Subject: Hand seamer for roofers and duct fitters

Hello,

Our trade counters want a hand seamer of our own: the wide-jawed pliers that fold flanges, close hems and straighten edges on thin sheet. We expect to sell 20,000 a year at a middle price. It must not feel like a throwaway tool.

The jaws are to be 150 mm wide and take a flange at least 28 mm deep. Work is set out in quarter inches up to one inch, so the user must be able to judge those depths at the jaws. Sheet is mild steel to 0.6 mm, galvanised to 0.7 mm and aluminium to 0.9 mm. It must nip right at the front edge, or thin sheet bends in the wrong place.

It is a one-handed tool. A 300 N squeeze at the ends of the handles should give at least 1.4 kN at the front edge. When the hand lets go, the jaws should open by themselves by 7 mm or more, and that return should cost no more than 10 N at the middle of the grips. Fully open, the middle of the grips must measure no more than 105 mm across, outside to outside.

It lives in a tool pouch: at most 230 mm long, under 1 kg, and no more than 100 mm over the handles when stowed. It must stay closed up in there, and the thumb of the gripping hand should free it.

Expect rain, gloves, grit and a drop of oil now and then. It should last 50,000 hard squeezes. Our service counter must be able to take the mechanism apart with ordinary hand tools.

It will be made by a general hand-tool factory with machining, presswork, welding and plastics moulding. Forges, foundries, heat treaters, platers, spring makers and fastener stockists are all within reach.

Regards

The designer's answer:

**What the squeeze has to do**

The brief asks for 1.4 kN from 300 N, a ratio of about 4.7:1, in a tool no longer than 230 mm. The load cases are a full squeeze at the handle ends, the same squeeze with a thick seam under one end of the jaws, and tens of thousands of repeats.

**1. Two levers in series**

A single-pivot plier is the simple choice. A 28 mm flange plus about 13 mm for the pivot puts the front edge 41 mm ahead of it. At the full 230 mm that leaves 189 mm of handle: 189/41 = 4.6, or 1.38 kN. It falls just short even at the length limit, with nothing in hand.

I therefore use a compound linkage. The handles turn on each other, and their short front arms spread the tails of two jaws that rock on their own pivot without crossing.

- The front edge is 45 mm ahead of the jaw pivot. The link hole is 22 mm behind it and 15 mm off the axis.
- The link hole of a handle is 18.2 mm from the handle pivot. With the jaws shut, that pivot lies 10.1 mm behind the line through the links, so the linkage cannot lock over centre.
- Leverage from the handle end, shut: (126/10.1) × (21.9/45) = 6.1, so 300 N gives 1.8 kN. Each link carries 300 × 126/10.1 = 3.7 kN.

**2. How far it opens**

Each jaw swings 5° to a stop behind its pivot, which parts the front edges by 2 × (0.3 + 45 sin 5°) = 8.4 mm. The handles swing about 21° relative to each other for the full stroke. The grips measure about 93 mm across their middle when open and 65 mm when shut.

**3. Jaws that nip at the front**

Each gripping face stands 0.3 mm off the pivot axis. The faces are parallel on 0.6 mm sheet, and thinner sheet is nipped first at the front. The front edge of each face stays sharp as the folding line.

The plate is 32 mm deep. It is 3.5 mm thick at the front and ends and rises in three facets to 11.7 mm at the neck, where the load gathers. Four notches in each end, 6.35 mm apart, mark the depths from a quarter inch to one inch.

A plate welded to a separate arm would put the weld near the neck, where 1.8 kN × 34 mm = 61 N·m of bending acts. I make the jaw in one piece of 42CrMo4, hardened. The two jaws are the same piece turned over and half-lapped at the pivot. Lapping leaves only 4.95 mm of the 10 mm neck, so a 2.5 mm cheek brings the lobe to 7.45 mm, with a 5 mm blend ahead of the lobe and a 3 mm fillet in the lap.

**4. Handles that stay under the mass limit**

Each handle is a channel of 2.5 mm S355, 10.4 mm wide inside, which takes the 10 mm jaw tail between its walls. Filling the shanks solid would add about 88 mm² × 210 mm × 7.85 g/cm³ = 145 g and use up nearly all of the 1 kg. One ear steps out by 2.8 mm, so two identical handles nest with 0.3 mm between ears.

The grip is two coats of TPE, 1 mm and 1.2 mm, inside and outside the channel.

**5. Joints that come apart but do not bind when tightened**

Rivets would suit the volume but not the service counter. Shoulder bolts do both jobs: each nut tightens on a shoulder longer than its stack, so the joint stays free at any torque. M6 bolts with 7.85 mm shanks serve the jaw and handle pivots, and M5 bolts with 6.35 mm shanks serve the links.

The jaw bolt is the hardest worked. It carries 3.7 + 1.8 = 5.5 kN in single shear: 5,500/48.4 = 114 MPa. Knurled necks key the link bolts in their handles, so the wear falls in the hardened jaw tails.

**6. Return spring**

A torsion spring of 1.8 mm wire sits round the handle bolt, hidden between the channels. It gives about 0.3 N·m open and 0.54 N·m shut. At mid-grip, 77 mm from the pivot, that is 7 N.

**7. Staying closed in the pouch**

A loop over the handle ends would have to span 89 mm. The two link bolts are only 29 mm apart, so the latch is a short strut between them. It hangs on the upper one and hooks over a stud on the lower one.

It holds the jaws 2.6 mm ajar on purpose. Squeezing from there moves the links 1.3 mm further apart, which clears the latch's 0.75 mm hook. Latched fully shut, there would be no travel left to free it.

A single-bow wave washer holds the latch clear during work. A flanged bush fixes the washer's height at 0.7 mm, whatever the nut's torque.

**Making 20,000 a year**

- **Jaws:** investment cast, which forms facets, notches, cheek and neck together. Face and lap are milled and the holes reamed. The jaw is then hardened, face ground, blasted and nickel-chrome plated. The process asks for rounded corners and walls that thicken toward the neck.
- **Handles:** blanked and pressed from one thickness of strip. The holes are reamed in line after forming, then the handle is plated.
- **Grips:** two TPE shots over the primed handle. Mould pins bear on the channel floor and leave two small holes in the groove. The cover hides the liner's gate mark.
- **Bolts:** cold headed in 23MnB4, hardened and zinc plated. The jaw bolt's shoulder is ground to length because it sets the jaws' side play.
- **Latch:** C45 from a progressive die, hardened and nickel plated.
- **Bush:** turned from free-cutting bar in one set-up.
- **Spring:** coiled, stress relieved and phosphated.
- **Bought:** ISO 7040 lock nuts, ISO 7089 washers and a DIN 137 A wave washer.

**Putting it together**

1. Lay the jaws lap to lap; fit the jaw bolt, washer and nut.
2. Put the slack spring between the gripped handles, spread wide; fit the handle bolt, washer and nut.
3. Close the handles in a fixture and slide them over the jaw tails.
4. Press in the lower link bolt, which carries the stud; fit its washer and nut.
5. Press in the upper link bolt; add bush, wave washer, latch and nut.
6. Oil the joints, work the latch and fold a test strip.

**Check against the brief**

| Target | Verdict |
|---|---|
| Jaws 150 mm wide | Met |
| Flange depth 28 mm | Met, 32 mm |
| Quarter-inch depths to one inch | Met, four notches at each end |
| Nip at the front edge | Met to 0.6 mm before the jaws flex; missed on thicker sheet, which bears first at its inner edge |
| Sheet capacities | To be tested |
| 1.4 kN from 300 N at the handle ends | Met before friction, about 1.8 kN; the pins may take up to 1 − 1.4/1.8 = 22% of it, so the force at the front edge is to be measured |
| Opens 7 mm | Met, 8.4 mm |
| Return costs 10 N at most | Met, 7 N at mid-grip |
| 105 mm across open grips | Met, about 93 mm |
| 230 mm long, under 1 kg | Met, about 205 mm and 845 g |
| 100 mm over the handles, stowed | Met, 89 mm |
| Stays closed, freed by the thumb | Held by the hook, with the jaws 2.6 mm ajar; thumb effort to be tested, estimated at 7 N |
| Rain, gloves, grit and oil | To be tested, including the thumb tab in gloves and the TPE in oil |
| 50,000 hard squeezes | Missed by estimate, about 28,000 at the handle ends; to be tested |
| Ordinary hand tools | Met; the link bolts must be tapped out |
| Middle price, no throwaway feel | Not costed, parts to be priced at 20,000 a year; feel to be judged on a sample |

**Weak spots**

- With the hand at mid-grip, 300 N gives only 1.1 kN. Heavy seams need the hand further out.
- The jaw neck is the limit on life. I estimate a peak of up to 700 MPa at 1.4 kN and roughly 100,000 squeezes there; a squeeze at the handle ends loads it harder. At 700 × 1.8/1.4 = 900 MPa and a fatigue slope of 5, that leaves 100,000 × (700/900)⁵ = 28,000. A thick seam under one end of the jaws may bring it close to yield. The neck and lobe need at least 1.8/1.4 = 1.3 times the section modulus, to be worked out for both loads, at the cost of some grams.
- The handles are not hardened. The edges of their holes may begin to yield locally at around a full squeeze. The peak stress there must be worked out before release; if it passes the 355 MPa yield of S355, the handles need thicker strip or a stronger steel.
- Sheet over 0.6 mm bears first at its inner edge. With 0.9 mm sheet 25 mm deep, the front edges stand about 0.4 mm clear until the sheet or jaws give. The faces must move out to 0.9/2 = 0.45 mm off the pivot axis, plus what each jaw flexes at the front in a full squeeze, to be measured; thinner sheet is then gripped on a narrower strip.
- A 65 mm span when shut is wide for a small hand. Small hands must try it at full squeeze; if they can't manage, the handle shanks must sit closer together.

**Open points**

The model below still has the old jaw. Two changes to it hold up release, as both alter the casting:

- the stronger neck and lobe
- the new face height

The peak stress at the handles' holes must also be worked out before release.

design.py (build123d, millimetres) builds the pieces and their assembly, and ends with product, the parts list, where each made piece names the folder of its shop programs. Its other words: bodies: what moves as one, the first standing still; joins: how the copies of a body hold; joints: a tree, each at 0 in the pose drawn; after: joints that move first; holds_by: the pair that keeps a setting, or hand, or load; flexible: thin and springy; stops: copies that meet at the end of a range; loops: pins that close a linkage; springs: their two ends; order: each copy with the way it comes from, and how far; show: about six seconds of the product at work; stands: false if it is held, hung or bolted down; yearly: how many are made in a year; spec: the ratings, loads, sizes and flows of such a product.

FILE: design.py
"""Straight hand seamer with 150 mm jaws and a compound linkage, latched with its jaws ajar."""
from functools import cache
from math import asin, atan2, degrees, radians, sqrt, tan

from build123d import *


# Linkage
REACH = 45  # front edge to jaw pivot
TAIL = Vector(22, 15)  # link hole of a jaw, from the jaw pivot
TAB = Vector(-11, -14.5)  # link hole of a handle, from the handle pivot
PIVOT_HOLE, LINK_HOLE = 8, 6.5  # for M6 and M5 shoulder bolts
PLAY = 0.15  # of a bolt in its holes, before plating
SIDE_PLAY = 0.1  # between the half laps
END_PLAY, JAW_END_PLAY = 0.2, 0.05  # a bolt's shoulder stands proud of its stack, and the nut is tightened on it
OPEN = 5  # swing of each jaw to its stop, where one hand still spans the grips

# Jaw
WIDTH, DEPTH, EDGE, EDGE_R = 150, 32, 3.5, 1
CROWN, CROWN_WIDTH = 12, 18  # where the three facets meet the neck
FACE = 0.3  # off the pivot, so that the faces lie parallel on 0.6 mm sheet
NOTCHES, NOTCH_PITCH, NOTCH_WIDTH, NOTCH_DEPTH = 4, 6.35, 4, 1.5  # depth marks, a quarter inch apart
NECK, ROOT_R = 10, 3
NAPE, NAPE_R = 8, 40  # behind the plate, where the back runs on to the tail
LOBE_R, LAP_R, EYE_R = 7, 12.5, 5.5  # round the pivot, the room for the other lobe, round the link hole
BLEND_R, HEEL_R, LAP_FILLET = 5, 3, 3  # before and behind the lobe, and in the lap's corner
CHEEK, CHEEK_END = 2.5, 15  # thickens the lobe's side of the neck, and runs out before the handle
CHEEK_DROP = 1.2  # under the neck's back, where the cheek begins to slope out
SHOULDER = 16  # reach of the opening stop
THROAT = DEPTH - REACH
LAP, LOBE = SIDE_PLAY / 2, NECK / 2 + CHEEK  # inner and outer face of the lobe

# Handle
SHEET, INSIDE = 2.5, 10.4
EAR_R, TAB_R, THROAT_R = 8.5, 6.5, 5  # round the two holes, behind the ear
WEB, WEB_R = 3, 6.5  # between ear and tab
NOSE, NOSE_R = Vector(-21, 0, -22), 3  # floor of the channel and its corners, ahead of the mouth
KNEE, KNEE_R = Vector(20, 0, -23.5), 5  # where the channel has become round and splays out
MOUTH = -8.5  # where the channel's back ends
SPLAY, SHANK = 9, 105  # angle and length of the shank behind the knee
KNEE_WALL, TIP_WALL, TIP_R = 12.5, 6.5, 7  # walls over the floor
EAR_GAP = 0.3
STEP, STEP_R, STEP_RUN, STEP_BEND = SHEET + EAR_GAP, 9, 3, 2.5  # one ear laps over the other handle
SIDE = INSIDE / 2 + SHEET
ON_SHANK = Location(KNEE, (0, SPLAY, 0))

LINER, LINER_FROM = 1, 5
COVER, COVER_FROM = 1.2, 11.5
DRAFT = 1
STEADY_D, STEADIES = 4, (50, 90)  # pins of the moulds bear on the channel's floor

# Bolts and their standard parts
M6 = dict(d=6, pitch=1, flats=10, nut_hex=5.2, nut=7, washer=(6.4, 12, 1.6))  # ISO 7040 nut, ISO 7089 washer
M5 = dict(d=5, pitch=0.8, flats=8, nut_hex=4.7, nut=6.2, washer=(5.3, 10, 1))
PIVOT_HEAD, LINK_HEAD = (13, 4), (8, 3.5)  # across flats, high
HEAD_R, CHAMFER = 0.2, 0.5
RIBS, RIB_GRIP = 2, 0.1  # a knurled neck, whose crests rise above this size, keeps each link bolt from turning in its handle
COLLAR_D, COLLAR = 9, 1.8  # head of the catch, under the latch
STUD_D, STUD = 5.5, 6  # the catch
GROOVE_D, GROOVE, GROOVE_FROM = 4.7, 1, 3.5
WAVE_ID, WAVE_OD, WAVE_SHEET, WAVE_FREE = 6.4, 11, 0.5, 1.1  # DIN 137 form A for M6: one bow, soft enough for a thumb
WAVE_GAP = 0.7  # its fitted height

# Shoulder bolts: hole, length of the shoulder, plain length behind it, thread, length of the thread, knurled length
JAW_BOLT = (PIVOT_HOLE, 2 * LOBE + JAW_END_PLAY, 1.2, M6, 8.2, 0)
HANDLE_BOLT = (PIVOT_HOLE, 2 * (SIDE + STEP) + END_PLAY, 1, M6, 8.5, 0)
LINK_BOLT = (LINK_HOLE, 2 * SIDE + END_PLAY, 3, M5, 8, RIBS)
CATCH_BOLT = (LINK_HOLE, 2 * SIDE + END_PLAY, 0.8, M5, 7.5, RIBS)

# Latch
LATCH_SHEET, LATCH_HOLE, LATCH_BEND_R = 2, WAVE_ID, 3
BUSH_BORE, BUSH_D, FLANGE_D, FLANGE = 5.1, 6.25, 12, 1.5  # the link nut clamps the bush, whose length fixes the wave washer's squeeze
BUSH = FLANGE + WAVE_GAP + LATCH_SHEET
LINK_SEAT = SIDE + END_PLAY  # where the shoulders of the link bolts end
THUMB_X, THUMB_Y, THUMB_WIDTH, THUMB_HIGH = -7, -15, 6, 7.5  # inner face and middle of the thumb tab
WAIST, HORN = -3.7, -3  # front edge, and inner edge of the long horn
SEAT = 2 * TAB.Y + (STUD_D + SIDE_PLAY) / 2  # roof of the notch
HOOK = 0.75  # how far the short horn reaches round the catch
LATCH_TOP, LATCH_TIP = 5.5, -32.5
LATCH_FRONT = [(-5.5, LATCH_TOP, 5), (-6.8, -9, 1.5), (WAIST, -9.5, 1), (WAIST, -24.2, 5), (-5.5, -27.2, 3), (-5.5, LATCH_TIP, 1)]
LATCH_REAR = [(HORN, LATCH_TIP, 1), (HORN, SEAT, STUD_D / 2), (1.2, SEAT, 2.5), (2, SEAT - HOOK, 0), (4.8, -26.9, 1), (1, -21.5, 5), (2.2, -11, 12), (8.5, LATCH_TOP, 1.5)]
LATCH_SWING = [-0.5, 28.5]  # from the catch to the jaw pivot's nut

# Spring
WIRE, COIL_R, COILS, COIL_PITCH = 1.8, 5.4, 4, 1.85  # the handle bolt is its arbor
PRELOAD = 40  # it is slack just before the two handles, opened without their jaws, meet
LEG_ANGLE, LEG_ROOT, LEG = 42, 6, 19.8  # each leg before and after its bend
LEG_BEND, LEG_R = 10, 4  # brings the leg's foot into the middle of the channel's floor
FOOT_BEND, FOOT = 50, 4  # turns the wire's cut end off the floor
WRAP = COILS * 360 + 180 - 2 * LEG_ANGLE


def polar(radius, angle):
    return Vector(radius, 0).rotate(Axis.Z, angle)


def tangent_on_eye(start, side):
    """Where a line from start touches the eye of the jaw's tail: side 1 above, -1 below."""
    way = TAIL - start
    return TAIL + polar(EYE_R, degrees(atan2(way.Y, way.X) + side * asin(EYE_R / way.length)) + side * 90)


def rounded(corners):
    """A face through corners (x, y, radius)."""
    with BuildSketch(mode=Mode.PRIVATE) as sketch:
        Polygon(*[corner[:2] for corner in corners], align=None)
        for x, y, radius in corners:
            if radius:
                fillet(sketch.vertices().sort_by_distance((x, y))[0], radius)
    return sketch.sketch


def rim_of(faces):
    """The edges round a patch of faces."""
    edges = [edge for face in faces for edge in face.edges()]
    return ShapeList(edge for edge in edges if edges.count(edge) == 1)


def solid_jaw():
    """The upper jaw about its pivot, without lap and holes."""
    nose, crown, stop = Vector(-REACH, FACE + EDGE), Vector(THROAT, CROWN), polar(SHOULDER, OPEN)
    nape = crown + (crown - nose) * NAPE / DEPTH
    with BuildPart() as plate:
        with BuildSketch(Plane.XZ):
            Polygon((-REACH, FACE), (THROAT, FACE), crown, nose, align=None)
        extrude(amount=WIDTH / 2, both=True)
        with BuildSketch(Plane.YZ):  # side facets
            Polygon((CROWN_WIDTH / 2, CROWN), (WIDTH / 2, nose.Y), (WIDTH / 2, CROWN), align=None)
            mirror(about=Plane.YZ)
        extrude(amount=-REACH, mode=Mode.SUBTRACT)
        fillet(rim_of(plate.faces().filter_by(lambda f: f.normal_at().Z > 0.5)) + plate.edges().filter_by(Axis.Z), EDGE_R)
        with BuildSketch():  # depth marks
            with Locations([(n * NOTCH_PITCH - REACH, y) for n in range(1, NOTCHES + 1) for y in (-WIDTH / 2, WIDTH / 2)]):
                add(rounded([(0, -NOTCH_DEPTH, EDGE_R), (NOTCH_WIDTH / 2, 0, 0), (0, NOTCH_DEPTH, EDGE_R), (-NOTCH_WIDTH / 2, 0, 0)]))
        extrude(amount=CROWN, mode=Mode.SUBTRACT)
    with BuildSketch(Plane.XZ) as side:  # neck, lobe and tail
        Polygon((-REACH, FACE), (0, FACE), (0, 0), stop, tangent_on_eye(stop, -1), tangent_on_eye(nape, 1), nape, nose, align=None)
        fillet(side.vertices().sort_by_distance(nape)[0], NAPE_R)
        Circle(LOBE_R)
        for x, radius in ((-LOBE_R, BLEND_R), (LOBE_R, HEEL_R)):
            fillet(side.vertices().sort_by_distance((x, 0))[0], radius)
        with Locations(TAIL):
            Circle(EYE_R)
    with BuildPart() as cheek:
        with BuildSketch():
            root = LOBE + 2 * ROOT_R
            add(rounded([(THROAT - 1, 0, 0), (CHEEK_END, 0, 0), (CHEEK_END, NECK / 2, 0), (LOBE_R + 1, LOBE, ROOT_R), (THROAT, LOBE, ROOT_R), (THROAT, root, 0), (THROAT - 1, root, 0)]))
        extrude(amount=DEPTH, both=True)
        extrude(side.sketch, root, both=True, mode=Mode.INTERSECT)
        split(bisect_by=Plane((THROAT, NECK / 2, CROWN - CHEEK_DROP), z_dir=((nose - crown).Y / DEPTH, 1, 1)), keep=Keep.BOTTOM)
    with BuildPart() as jaw:
        extrude(side.sketch, CROWN_WIDTH, both=True)
        with BuildSketch() as plan:
            with Locations((THROAT - ROOT_R, 0)):
                Rectangle(2 * ROOT_R, CROWN_WIDTH - EDGE_R)
            Rectangle(2 * DEPTH, NECK)
            fillet(plan.vertices().filter_by(lambda v: abs(v.X - THROAT) < 0.01).sort_by(lambda v: abs(v.Y))[:2], ROOT_R)
        extrude(amount=DEPTH, both=True, mode=Mode.INTERSECT)
        fillet(rim_of(jaw.faces().filter_by(lambda f: f.normal_at().Z > 0.5)).filter_by_position(Axis.X, THROAT - 0.1, TAIL.X / 2), EDGE_R)
        add([plate.part, cheek.part])
    return jaw.part


def half_lap(floor):
    """The room for the other jaw's lobe, up to y = floor."""
    with BuildPart(mode=Mode.PRIVATE) as room:
        with BuildSketch(Plane.XZ.offset(-floor)):
            Circle(LAP_R)
        extrude(amount=NECK)
        fillet(room.edges().sort_by(Axis.Y)[-1], LAP_FILLET)
    return room.part


def make_jaw():
    """The upper jaw; turned over, it is the lower one."""
    blank = solid_jaw()
    with BuildPart() as jaw:
        add(blank)
        add(half_lap(LAP), mode=Mode.SUBTRACT)
        with Locations(Plane.XZ):
            Hole(PIVOT_HOLE / 2)
            with Locations(TAIL):
                Hole(LINK_HOLE / 2)
    return jaw.part


def trough(grow, radius=KNEE_R, draft=0):
    """Section of the room in a handle's channel, grown all round."""
    half, high = INSIDE / 2 + grow, 60
    foot, top = half - (radius + grow) * tan(radians(draft)), half + (high - radius) * tan(radians(draft))
    return Plane.YZ * rounded([(-foot, -grow, radius + grow), (foot, -grow, radius + grow), (top, high, 0), (-top, high, 0)])


def handle_form(grow):
    """What the handle is pressed round: its inside with grow 0, its outside with grow SHEET."""
    slope = atan2(STEP, STEP_RUN)
    with BuildPart(mode=Mode.PRIVATE) as form:
        loft([Pos(NOSE) * trough(grow, NOSE_R), ON_SHANK * trough(grow), ON_SHANK * Pos(SHANK + 10, 0) * trough(grow)], ruled=True)
        with BuildSketch(Plane.XZ.offset(INSIDE / 2 + grow)):  # stepped ear
            SlotCenterPoint((0, EAR_R), (0, 0), 2 * (STEP_R + STEP_RUN + grow * tan(slope / 2)))
        extrude(amount=STEP, taper=90 - degrees(slope))
        flanks = form.faces().filter_by(lambda f: -SIDE - STEP < f.center().Y < -INSIDE / 2 - grow - 0.1 and abs(f.normal_at().Y) < 0.9)
        top, root = rim_of(flanks).group_by(Axis.Y)
        fillet(top, STEP_BEND + grow)
        fillet(root, STEP_BEND + SHEET - grow)
    return form.part


def shank_side(start):
    """Corners of the shank seen from the side: under its tip, over its tip, and on its edge at start."""
    return [(SHANK, -2 * SIDE, 0), (SHANK, TIP_WALL, TIP_R), (start, KNEE_WALL - (KNEE_WALL - TIP_WALL) * start / SHANK, 0)]


@cache
def make_handle():
    """The lower handle about the handle pivot; turned over, it is the upper one."""
    heel, tip, throat = [(ON_SHANK * Pos(x, 0, z)).position for x, z, _ in shank_side(EAR_R - KNEE.X - 1)]
    web = Vector(-WEB, WEB)
    with BuildPart(mode=Mode.PRIVATE) as handle:
        add(handle_form(SHEET))
        add(handle_form(0), mode=Mode.SUBTRACT)
        with BuildSketch(Plane.XZ) as side:
            add(rounded([(web.X, web.Y, 0), (TAB.X + web.X, TAB.Y + web.Y, 0), (TAB.X, TAB.Y - TAB_R, 0), (MOUTH, TAB.Y - TAB_R, 1), (MOUTH, heel.Z, 0),
                         (heel.X, heel.Z, 0), (tip.X, tip.Z, TIP_R), (throat.X, throat.Z, THROAT_R), (EAR_R, 0, 0)]))
            with Locations(TAB):
                Circle(TAB_R)
            Circle(EAR_R)
            fillet(side.vertices().sort_by_distance(TAB * 0.6 + web)[:2], WEB_R)
        extrude(amount=2 * SIDE, both=True, mode=Mode.INTERSECT)
        with Locations(Plane.XZ):
            Hole(PIVOT_HOLE / 2)
            with Locations(TAB):
                Hole(LINK_HOLE / 2)
    return handle.part


@cache
def coated(coat, start):
    """The shank with a coat inside and out, from the knee's floor along x."""
    with BuildPart(mode=Mode.PRIVATE) as body:
        extrude(trough(SHEET, draft=DRAFT), SHANK + 1)
        extrude(trough(0, draft=DRAFT), SHANK + 1, mode=Mode.SUBTRACT)
        with BuildSketch(Plane.XZ):
            add(rounded([(0, -2 * SIDE, 0), *shank_side(0)]))
        extrude(amount=2 * SIDE, both=True, mode=Mode.INTERSECT)
        offset(amount=coat)
        split(bisect_by=Plane.YZ.offset(start))
    return body.part


def steadies():
    """The mould's pins in the groove of the shank."""
    with BuildPart(mode=Mode.PRIVATE) as pins:
        with BuildSketch(Plane.XY.offset(-SHEET / 2)):
            with Locations([(x, 0) for x in STEADIES]):
                Circle(STEADY_D / 2)
        extrude(amount=KNEE_WALL)
    return pins.part


def make_grip_liner():
    with BuildPart() as liner:
        add(coated(LINER, LINER_FROM))
        add([ON_SHANK.inverse() * make_handle(), steadies()], mode=Mode.SUBTRACT)
    return liner.part


def make_grip_cover():
    with BuildPart() as cover:
        add(coated(LINER + COVER, COVER_FROM))
        add([coated(LINER, LINER_FROM), steadies()], mode=Mode.SUBTRACT)
    return cover.part


def make_latch():
    """A strut between the two link bolts; the short horn of its notch keeps it on the catch."""
    with BuildPart() as latch:
        with BuildSketch():
            add(rounded(LATCH_FRONT + LATCH_REAR))
            Circle(LATCH_HOLE / 2, mode=Mode.SUBTRACT)
        extrude(amount=LATCH_SHEET)
        with BuildSketch(Plane.XZ.offset(-THUMB_Y)):  # thumb tab
            outer = THUMB_X - LATCH_SHEET
            add(rounded([(0, 0, 0), (0, LATCH_SHEET, 0), (THUMB_X, LATCH_SHEET, LATCH_BEND_R), (THUMB_X, THUMB_HIGH, 0), (outer, THUMB_HIGH, 0), (outer, 0, LATCH_BEND_R + LATCH_SHEET)]))
        extrude(amount=THUMB_WIDTH / 2, both=True)
        fillet(latch.edges().filter_by(Axis.X).group_by(Axis.Z)[-1], LATCH_SHEET)
    return latch.part


def make_latch_bush():
    with BuildPart() as bush:
        with BuildSketch():
            Circle(FLANGE_D / 2)
        extrude(amount=FLANGE)
        with BuildSketch():
            Circle(BUSH_D / 2)
        extrude(amount=BUSH)
        Hole(BUSH_BORE / 2)
    return bush.part


def spring_leg(start, side):
    """Centre line of a leg from the coil's end: side 1 the upper, -1 the lower."""
    with BuildLine(mode=Mode.PRIVATE) as leg:
        root = Line((0, 0), (LEG_ROOT, 0))
        bend = JernArc(root @ 1, root % 1, LEG_R, side * LEG_BEND)
        shin = PolarLine(bend @ 1, LEG, side * LEG_BEND)
    with BuildLine(mode=Mode.PRIVATE) as foot:
        heel = JernArc((0, 0), (1, 0), LEG_R, -side * FOOT_BEND)
        PolarLine(heel @ 1, FOOT, -side * FOOT_BEND)
    ankle = Pos(shin @ 1) * Rot(0, 0, side * LEG_BEND) * Rot(-90, 0, 0)
    return Pos(start) * Rot(0, 0, side * LEG_ANGLE) * Rot(90, 0, 0) * Wire(leg.edges() + (ankle * foot.wire()).edges())


def spring_path():
    """Centre lines of the upper leg, the coil about z, and the lower leg."""
    high = COIL_PITCH * WRAP / 360
    coil = Pos(0, 0, -high / 2) * Rot(0, 0, 90 + LEG_ANGLE) * Edge.make_helix(COIL_PITCH, high, COIL_R)
    return spring_leg(coil @ 0, 1), coil, spring_leg(coil @ 1, -1)


def make_spring():
    upper, coil, lower = spring_path()
    with BuildPart() as spring:
        with BuildSketch(Plane(coil @ 0, z_dir=coil % 0)):
            Circle(WIRE / 2)
        sweep(path=coil, is_frenet=True)
        for end, leg in zip(spring.faces().filter_by(GeomType.PLANE).sort_by(Axis.Z), (upper, lower)):
            sweep(end, leg)
    return spring.part


def hex_head(flats, high):
    """The outline (r, z) of a bolt's head before it is trimmed to a hexagon."""
    rim = flats / sqrt(3) + 0.1
    return [(rim, 0), (rim, high - CHAMFER), (flats / 2 - 0.2, high), (0, high)]


def catch_head():
    """The outline (r, z) of the collar and the stud."""
    r, end = STUD_D / 2, COLLAR + STUD
    return [(COLLAR_D / 2, 0), (COLLAR_D / 2, COLLAR - HEAD_R), (COLLAR_D / 2 - HEAD_R, COLLAR), (r, COLLAR), (r, end - CHAMFER), (r - CHAMFER, end), (0, end)]


def shoulder_side(hole, length, ribs):
    """The outline (r, z) of a bolt's shoulder, from its seat up to the head."""
    shank, neck = (hole - PLAY) / 2, (hole + RIB_GRIP) / 2
    top = [(shank, -ribs - HEAD_R), (neck, -ribs), (neck, 0)] if ribs else [(shank, 0)]
    return [(shank, -length), *top]


def bolt(sizes, head, flats=None):
    """Head on z = 0, shank toward -z."""
    hole, shoulder, plain, size, thread, ribs = sizes
    r, tip = size["d"] / 2, -shoulder - plain - thread
    with BuildPart(mode=Mode.PRIVATE) as part:
        with BuildSketch(Plane.XZ) as half:
            side = shoulder_side(hole, shoulder, ribs)
            Polygon((0, tip), (r - CHAMFER, tip), (r, tip + CHAMFER), (r, -shoulder), *side, *head, align=None)
            fillet(half.vertices().sort_by_distance(side[-1])[0], HEAD_R)
        revolve(axis=Axis.Z)
        if flats:
            with BuildSketch():
                RegularPolygon(flats / 2, 6, major_radius=False)
            extrude(amount=tip, both=True, mode=Mode.INTERSECT)
    return part.part


def make_jaw_bolt():
    return bolt(JAW_BOLT, hex_head(*PIVOT_HEAD), PIVOT_HEAD[0])


def make_handle_bolt():
    return bolt(HANDLE_BOLT, hex_head(*PIVOT_HEAD), PIVOT_HEAD[0])


def make_link_bolt():
    return bolt(LINK_BOLT, hex_head(*LINK_HEAD), LINK_HEAD[0])


def make_catch_bolt():
    with BuildPart() as catch:
        add(bolt(CATCH_BOLT, catch_head()))
        with BuildSketch(Plane.XY.offset(COLLAR + GROOVE_FROM)):
            Circle(STUD_D)
            Circle(GROOVE_D / 2, mode=Mode.SUBTRACT)
        extrude(amount=GROOVE, mode=Mode.SUBTRACT)
    return catch.part


def make_nut(size):
    r, flat, hexagon, high = size["d"] / 2, size["flats"] / 2, size["nut_hex"], size["nut"]
    with BuildPart() as nut:
        with BuildSketch(Plane.XZ):
            add(rounded([(r, 0, 0), (flat - 0.1, 0, 0), (1.2 * flat, 0.7, 0), (1.2 * flat, hexagon - 0.7, 0), (0.94 * flat, hexagon, 0), (0.94 * flat, high, 1), (r, high, 0)]))
        revolve(axis=Axis.Z)
        with BuildSketch():
            RegularPolygon(flat, 6, major_radius=False)
        extrude(amount=high, mode=Mode.INTERSECT)
    return nut.part


def make_washer(bore, outside, thick):
    with BuildPart() as washer:
        with BuildSketch():
            Circle(outside / 2)
            Circle(bore / 2, mode=Mode.SUBTRACT)
        extrude(amount=thick)
    return washer.part


def make_wave_washer():
    """As fitted: its rim stands on the bush's flange, and its crown presses on the latch."""
    r, bow = WAVE_OD / 2, WAVE_GAP - WAVE_SHEET
    inner = (r**2 + bow**2) / (2 * bow)
    with BuildPart() as washer:
        with BuildSketch(Plane.XZ):
            with Locations((0, bow - inner)):
                Circle(inner + WAVE_SHEET)
                Circle(inner, mode=Mode.SUBTRACT)
        extrude(amount=WAVE_OD, both=True)
        with BuildSketch():
            Circle(r)
            Circle(WAVE_ID / 2, mode=Mode.SUBTRACT)
        extrude(amount=WAVE_FREE, both=True, mode=Mode.INTERSECT)
    return washer.part


def linkage(gape):
    """Angle of a handle's short arm to the tool's axis, with each jaw open by gape."""
    return degrees(asin(TAIL.rotate(Axis.Z, -gape).Y / TAB.length))


AJAR = degrees(atan2(TAIL.Y, TAIL.X) - asin(-TAB.Y / TAIL.length))
SHUT = -degrees(FACE / REACH)
HEIGHT = LINER + COVER - (ON_SHANK * Pos(SHANK, 0, -SHEET)).position.Z  # of the tool's axis
P1 = Vector(REACH, 0, HEIGHT)  # jaw pivot; P2 and P3 are the links, P4 is the handle pivot
P2 = P1 + (TAIL.rotate(Axis.Z, -AJAR).X, 0, -TAB.Y)
P3 = P2 + (0, 0, 2 * TAB.Y)
P4 = Vector(P2.X - TAB.X, 0, HEIGHT)
OVER = Rot(180, 0, 0)


def near(pivot, out, turn=0):
    """On a pivot, so far out toward -y, and facing that way."""
    return Location(pivot - (0, out, 0), (90, 0, turn))


def far(pivot, out, turn=0):
    return Location(pivot + (0, out, 0), (-90, 0, turn))

if __name__ == "__main__":
    jaw, handle, liner, cover = make_jaw(), make_handle(), make_grip_liner(), make_grip_cover()
    handles = [Pos(P4), Pos(P4) * OVER]
    seats = [(P1, LOBE + JAW_END_PLAY), (P4, SIDE + STEP + END_PLAY)]
    assembly = Compound(children=[
        Pos(P1) * OVER * Rot(0, AJAR, 0) * jaw,  # Jaw-1
        Pos(P1) * Rot(0, AJAR, 0) * jaw,  # Jaw-2
        *[place * handle for place in handles],  # Handle
        *[place * ON_SHANK * liner for place in handles],  # Grip liner
        *[place * ON_SHANK * cover for place in handles],  # Grip cover
        near(P4, 0) * make_spring(),  # Spring-1
        far(P1, LOBE) * make_jaw_bolt(),  # Jaw bolt-1
        far(P4, SIDE + STEP) * make_handle_bolt(),  # Handle bolt-1
        *[near(pivot, out) * make_washer(*M6["washer"]) for pivot, out in seats],  # Pivot washer
        *[near(pivot, out + M6["washer"][2]) * make_nut(M6) for pivot, out in seats],  # Pivot nut
        far(P2, SIDE) * make_link_bolt(),  # Link bolt-1
        near(P2, LINK_SEAT) * make_latch_bush(),  # Latch bush-1
        near(P2, LINK_SEAT + FLANGE) * make_wave_washer(),  # Wave washer-1
        near(P2, LINK_SEAT + FLANGE + WAVE_GAP) * make_latch(),  # Latch-1
        near(P2, LINK_SEAT + BUSH, 30) * make_nut(M5),  # Link nut-1
        near(P3, SIDE) * make_catch_bolt(),  # Catch bolt-1
        far(P3, LINK_SEAT) * make_washer(*M5["washer"]),  # Link washer-1
        far(P3, LINK_SEAT + M5["washer"][2]) * make_nut(M5),  # Link nut-2
    ])


def threads(hole, shoulder, plain, size, thread, ribs):
    return [{"male": True, "d": size["d"], "pitch": size["pitch"], "from": [0, 0, -shoulder - plain], "to": [0, 0, -shoulder - plain - thread]}]


def leg_tip(leg):
    return (near(P4, 0) * Pos(spring_path()[leg] @ 1)).position


def gripped(n):
    coats = [{"put": [f"{coat}-{n}"], "in_place": "poured"} for coat in ("Grip liner", "Grip cover")]  # injection moulded on the handle
    return [{"put": [f"Handle-{n}"]}, *coats]


Y = [0, 1, 0]
BACK = [0, -1, 0]
SQUEEZE = [2 * (linkage(gape) - linkage(AJAR)) for gape in (OPEN, SHUT)]
FREED = {"latch": LATCH_SWING[1]}

product = {
    "name": "Hand seamer, 150 mm",
    "yearly": 20000,
    "pieces": {
        "Jaw": {"folder": "jaw", "material": "alloy steel 42CrMo4", "finish": "matt chrome"},
        "Handle": {"folder": "handle", "material": "structural steel S355", "finish": "chrome"},
        "Grip liner": {"folder": "grip_liner", "material": "TPE", "finish": "black plastic"},
        "Grip cover": {"folder": "grip_cover", "material": "TPE", "finish": "#d9322d plastic"},
        "Latch": {"folder": "latch", "material": "steel C45", "finish": "nickel"},
        "Latch bush": {"folder": "latch_bush", "material": "free-cutting steel 11SMnPb30", "finish": "zinc steel"},
        "Spring": {"folder": "spring", "material": "spring steel", "finish": "blackened steel", "flexible": True},
        "Jaw bolt": {"folder": "jaw_bolt", "material": "bolt steel 23MnB4", "finish": "zinc steel", "threads": threads(*JAW_BOLT)},
        "Handle bolt": {"folder": "handle_bolt", "material": "bolt steel 23MnB4", "finish": "zinc steel", "threads": threads(*HANDLE_BOLT)},
        "Link bolt": {"folder": "link_bolt", "material": "bolt steel 23MnB4", "finish": "zinc steel", "threads": threads(*LINK_BOLT)},
        "Catch bolt": {"folder": "catch_bolt", "material": "bolt steel 23MnB4", "finish": "zinc steel", "threads": threads(*CATCH_BOLT)},
        "Pivot nut": {"bought": "ISO7040 M6"},
        "Pivot washer": {"bought": "ISO7089 M6"},
        "Link nut": {"bought": "ISO7040 M5"},
        "Link washer": {"bought": "ISO7089 M5"},
        "Wave washer": {"bought": f"curved spring washer DIN137 A {WAVE_ID} x {WAVE_OD} x {WAVE_SHEET}, free height {WAVE_FREE}", "material": "spring steel", "finish": "blackened steel", "flexible": True},
    },
    "bodies": {
        "lower handle": ["Handle-1", "Grip liner-1", "Grip cover-1", "Catch bolt-1", "Link washer-1", "Link nut-2", "Spring-1"],  # the spring floats on the handle bolt
        "upper handle": ["Handle-2", "Grip liner-2", "Grip cover-2", "Link bolt-1", "Latch bush-1", "Wave washer-1", "Link nut-1"],
        "lower jaw": ["Jaw-1"],
        "upper jaw": ["Jaw-2"],
        "latch": ["Latch-1"],
        "jaw pin": ["Jaw bolt-1", "Pivot washer-1", "Pivot nut-1"],
        "handle pin": ["Handle bolt-1", "Pivot washer-2", "Pivot nut-2"],
    },
    "joins": [
        *[[f"{outer}-{n}", f"{inner}-{n}", "overmould"] for outer, inner in (("Grip liner", "Handle"), ("Grip cover", "Grip liner")) for n in (1, 2)],
        ["Catch bolt-1", "Handle-1", "press"],
        ["Link bolt-1", "Handle-2", "press"],
    ],
    "joints": [
        {"name": "rock", "type": "hinge", "on": "lower handle", "moves": "lower jaw", "at": P3, "axis": Y},
        {"name": "bite", "type": "hinge", "on": "lower jaw", "moves": "upper jaw", "at": P1, "axis": Y},
        {"name": "squeeze", "type": "hinge", "on": "lower handle", "moves": "upper handle", "at": P4, "axis": Y, "range": SQUEEZE, "after": FREED},  # the latch bars opening only
        {"name": "latch", "type": "hinge", "on": "upper handle", "moves": "latch", "at": P2, "axis": Y, "range": LATCH_SWING, "after": {"squeeze": SQUEEZE[1]},
         "holds_by": ["Wave washer-1", "Latch-1"]},
        *[{"name": pin, "type": "hinge", "on": on, "moves": pin, "at": at, "axis": Y} for pin, on, at in (("jaw pin", "lower jaw", P1), ("handle pin", "lower handle", P4))],
    ],
    "loops": [{"between": ["upper jaw", "upper handle"], "at": P2, "axis": Y}],
    "stops": [
        *[{"joint": "squeeze", "at": end, "between": ["Jaw-1", "Jaw-2"]} for end in SQUEEZE],
        *[{"joint": "latch", "at": end, "between": ["Latch-1", stop]} for end, stop in zip(LATCH_SWING, ("Catch bolt-1", "Pivot nut-1"))],
    ],
    "springs": [{"copy": "Spring-1", "from": ["upper handle", leg_tip(0)], "to": ["lower handle", leg_tip(-1)]}],
    "order": [
        {"put": ["Jaw-1"]},
        {"put": ["Jaw-2"], "from": Y, "travel": 160},
        {"put": ["Jaw bolt-1"], "from": Y, "travel": 100},
        {"put": ["Pivot washer-1"], "from": BACK, "travel": 80},
        {"put": ["Pivot nut-1"], "from": BACK, "travel": 80},
        {"group": "handles", "steps": [
            *gripped(1),
            {"put": ["Spring-1"], "from": [0, 0, 1], "travel": 40},  # it goes in slack, with the handles spread; a fixture closes them once the bolt is in
            {"group": "upper handle", "steps": gripped(2)},
            {"put": ["@upper handle"], "from": [0, 0, 1], "travel": 40},
            {"put": ["Handle bolt-1"], "from": Y, "travel": 35},
            {"put": ["Pivot washer-2"], "from": BACK, "travel": 15},
            {"put": ["Pivot nut-2"], "from": BACK, "travel": 15},
        ]},
        {"put": ["@handles"], "from": [1, 0, 0], "travel": 30},
        {"put": ["Catch bolt-1"], "from": BACK, "travel": 30},
        {"put": ["Link washer-1"], "from": Y, "travel": 15},
        {"put": ["Link nut-2"], "from": Y, "travel": 15},
        {"put": ["Link bolt-1"], "from": Y, "travel": 30},
        *[{"put": [copy], "from": BACK, "travel": 15} for copy in ("Latch bush-1", "Wave washer-1", "Latch-1", "Link nut-1")],
    ],
    "show": [
        {"move": {"squeeze": SQUEEZE[1]}, "seconds": 0.5},
        {"move": FREED, "seconds": 0.6},
        *[{"move": {"squeeze": end}, "seconds": 1} for end in SQUEEZE * 2],
        {"move": {"latch": 0}, "seconds": 0.6},
        {"move": {"squeeze": 0}, "seconds": 0.4},
    ],
    "stands": False,
    "spec": {
        "size": [204, WIDTH, None], "grams": 845,
        "work": [{"drive": "squeeze", "by": "hand", "out": "bite", "travel": 2 * OPEN, "newtons": 1400 * REACH}],
        "loads": [{"joint": "squeeze", "newtons": 300}],
    },
}
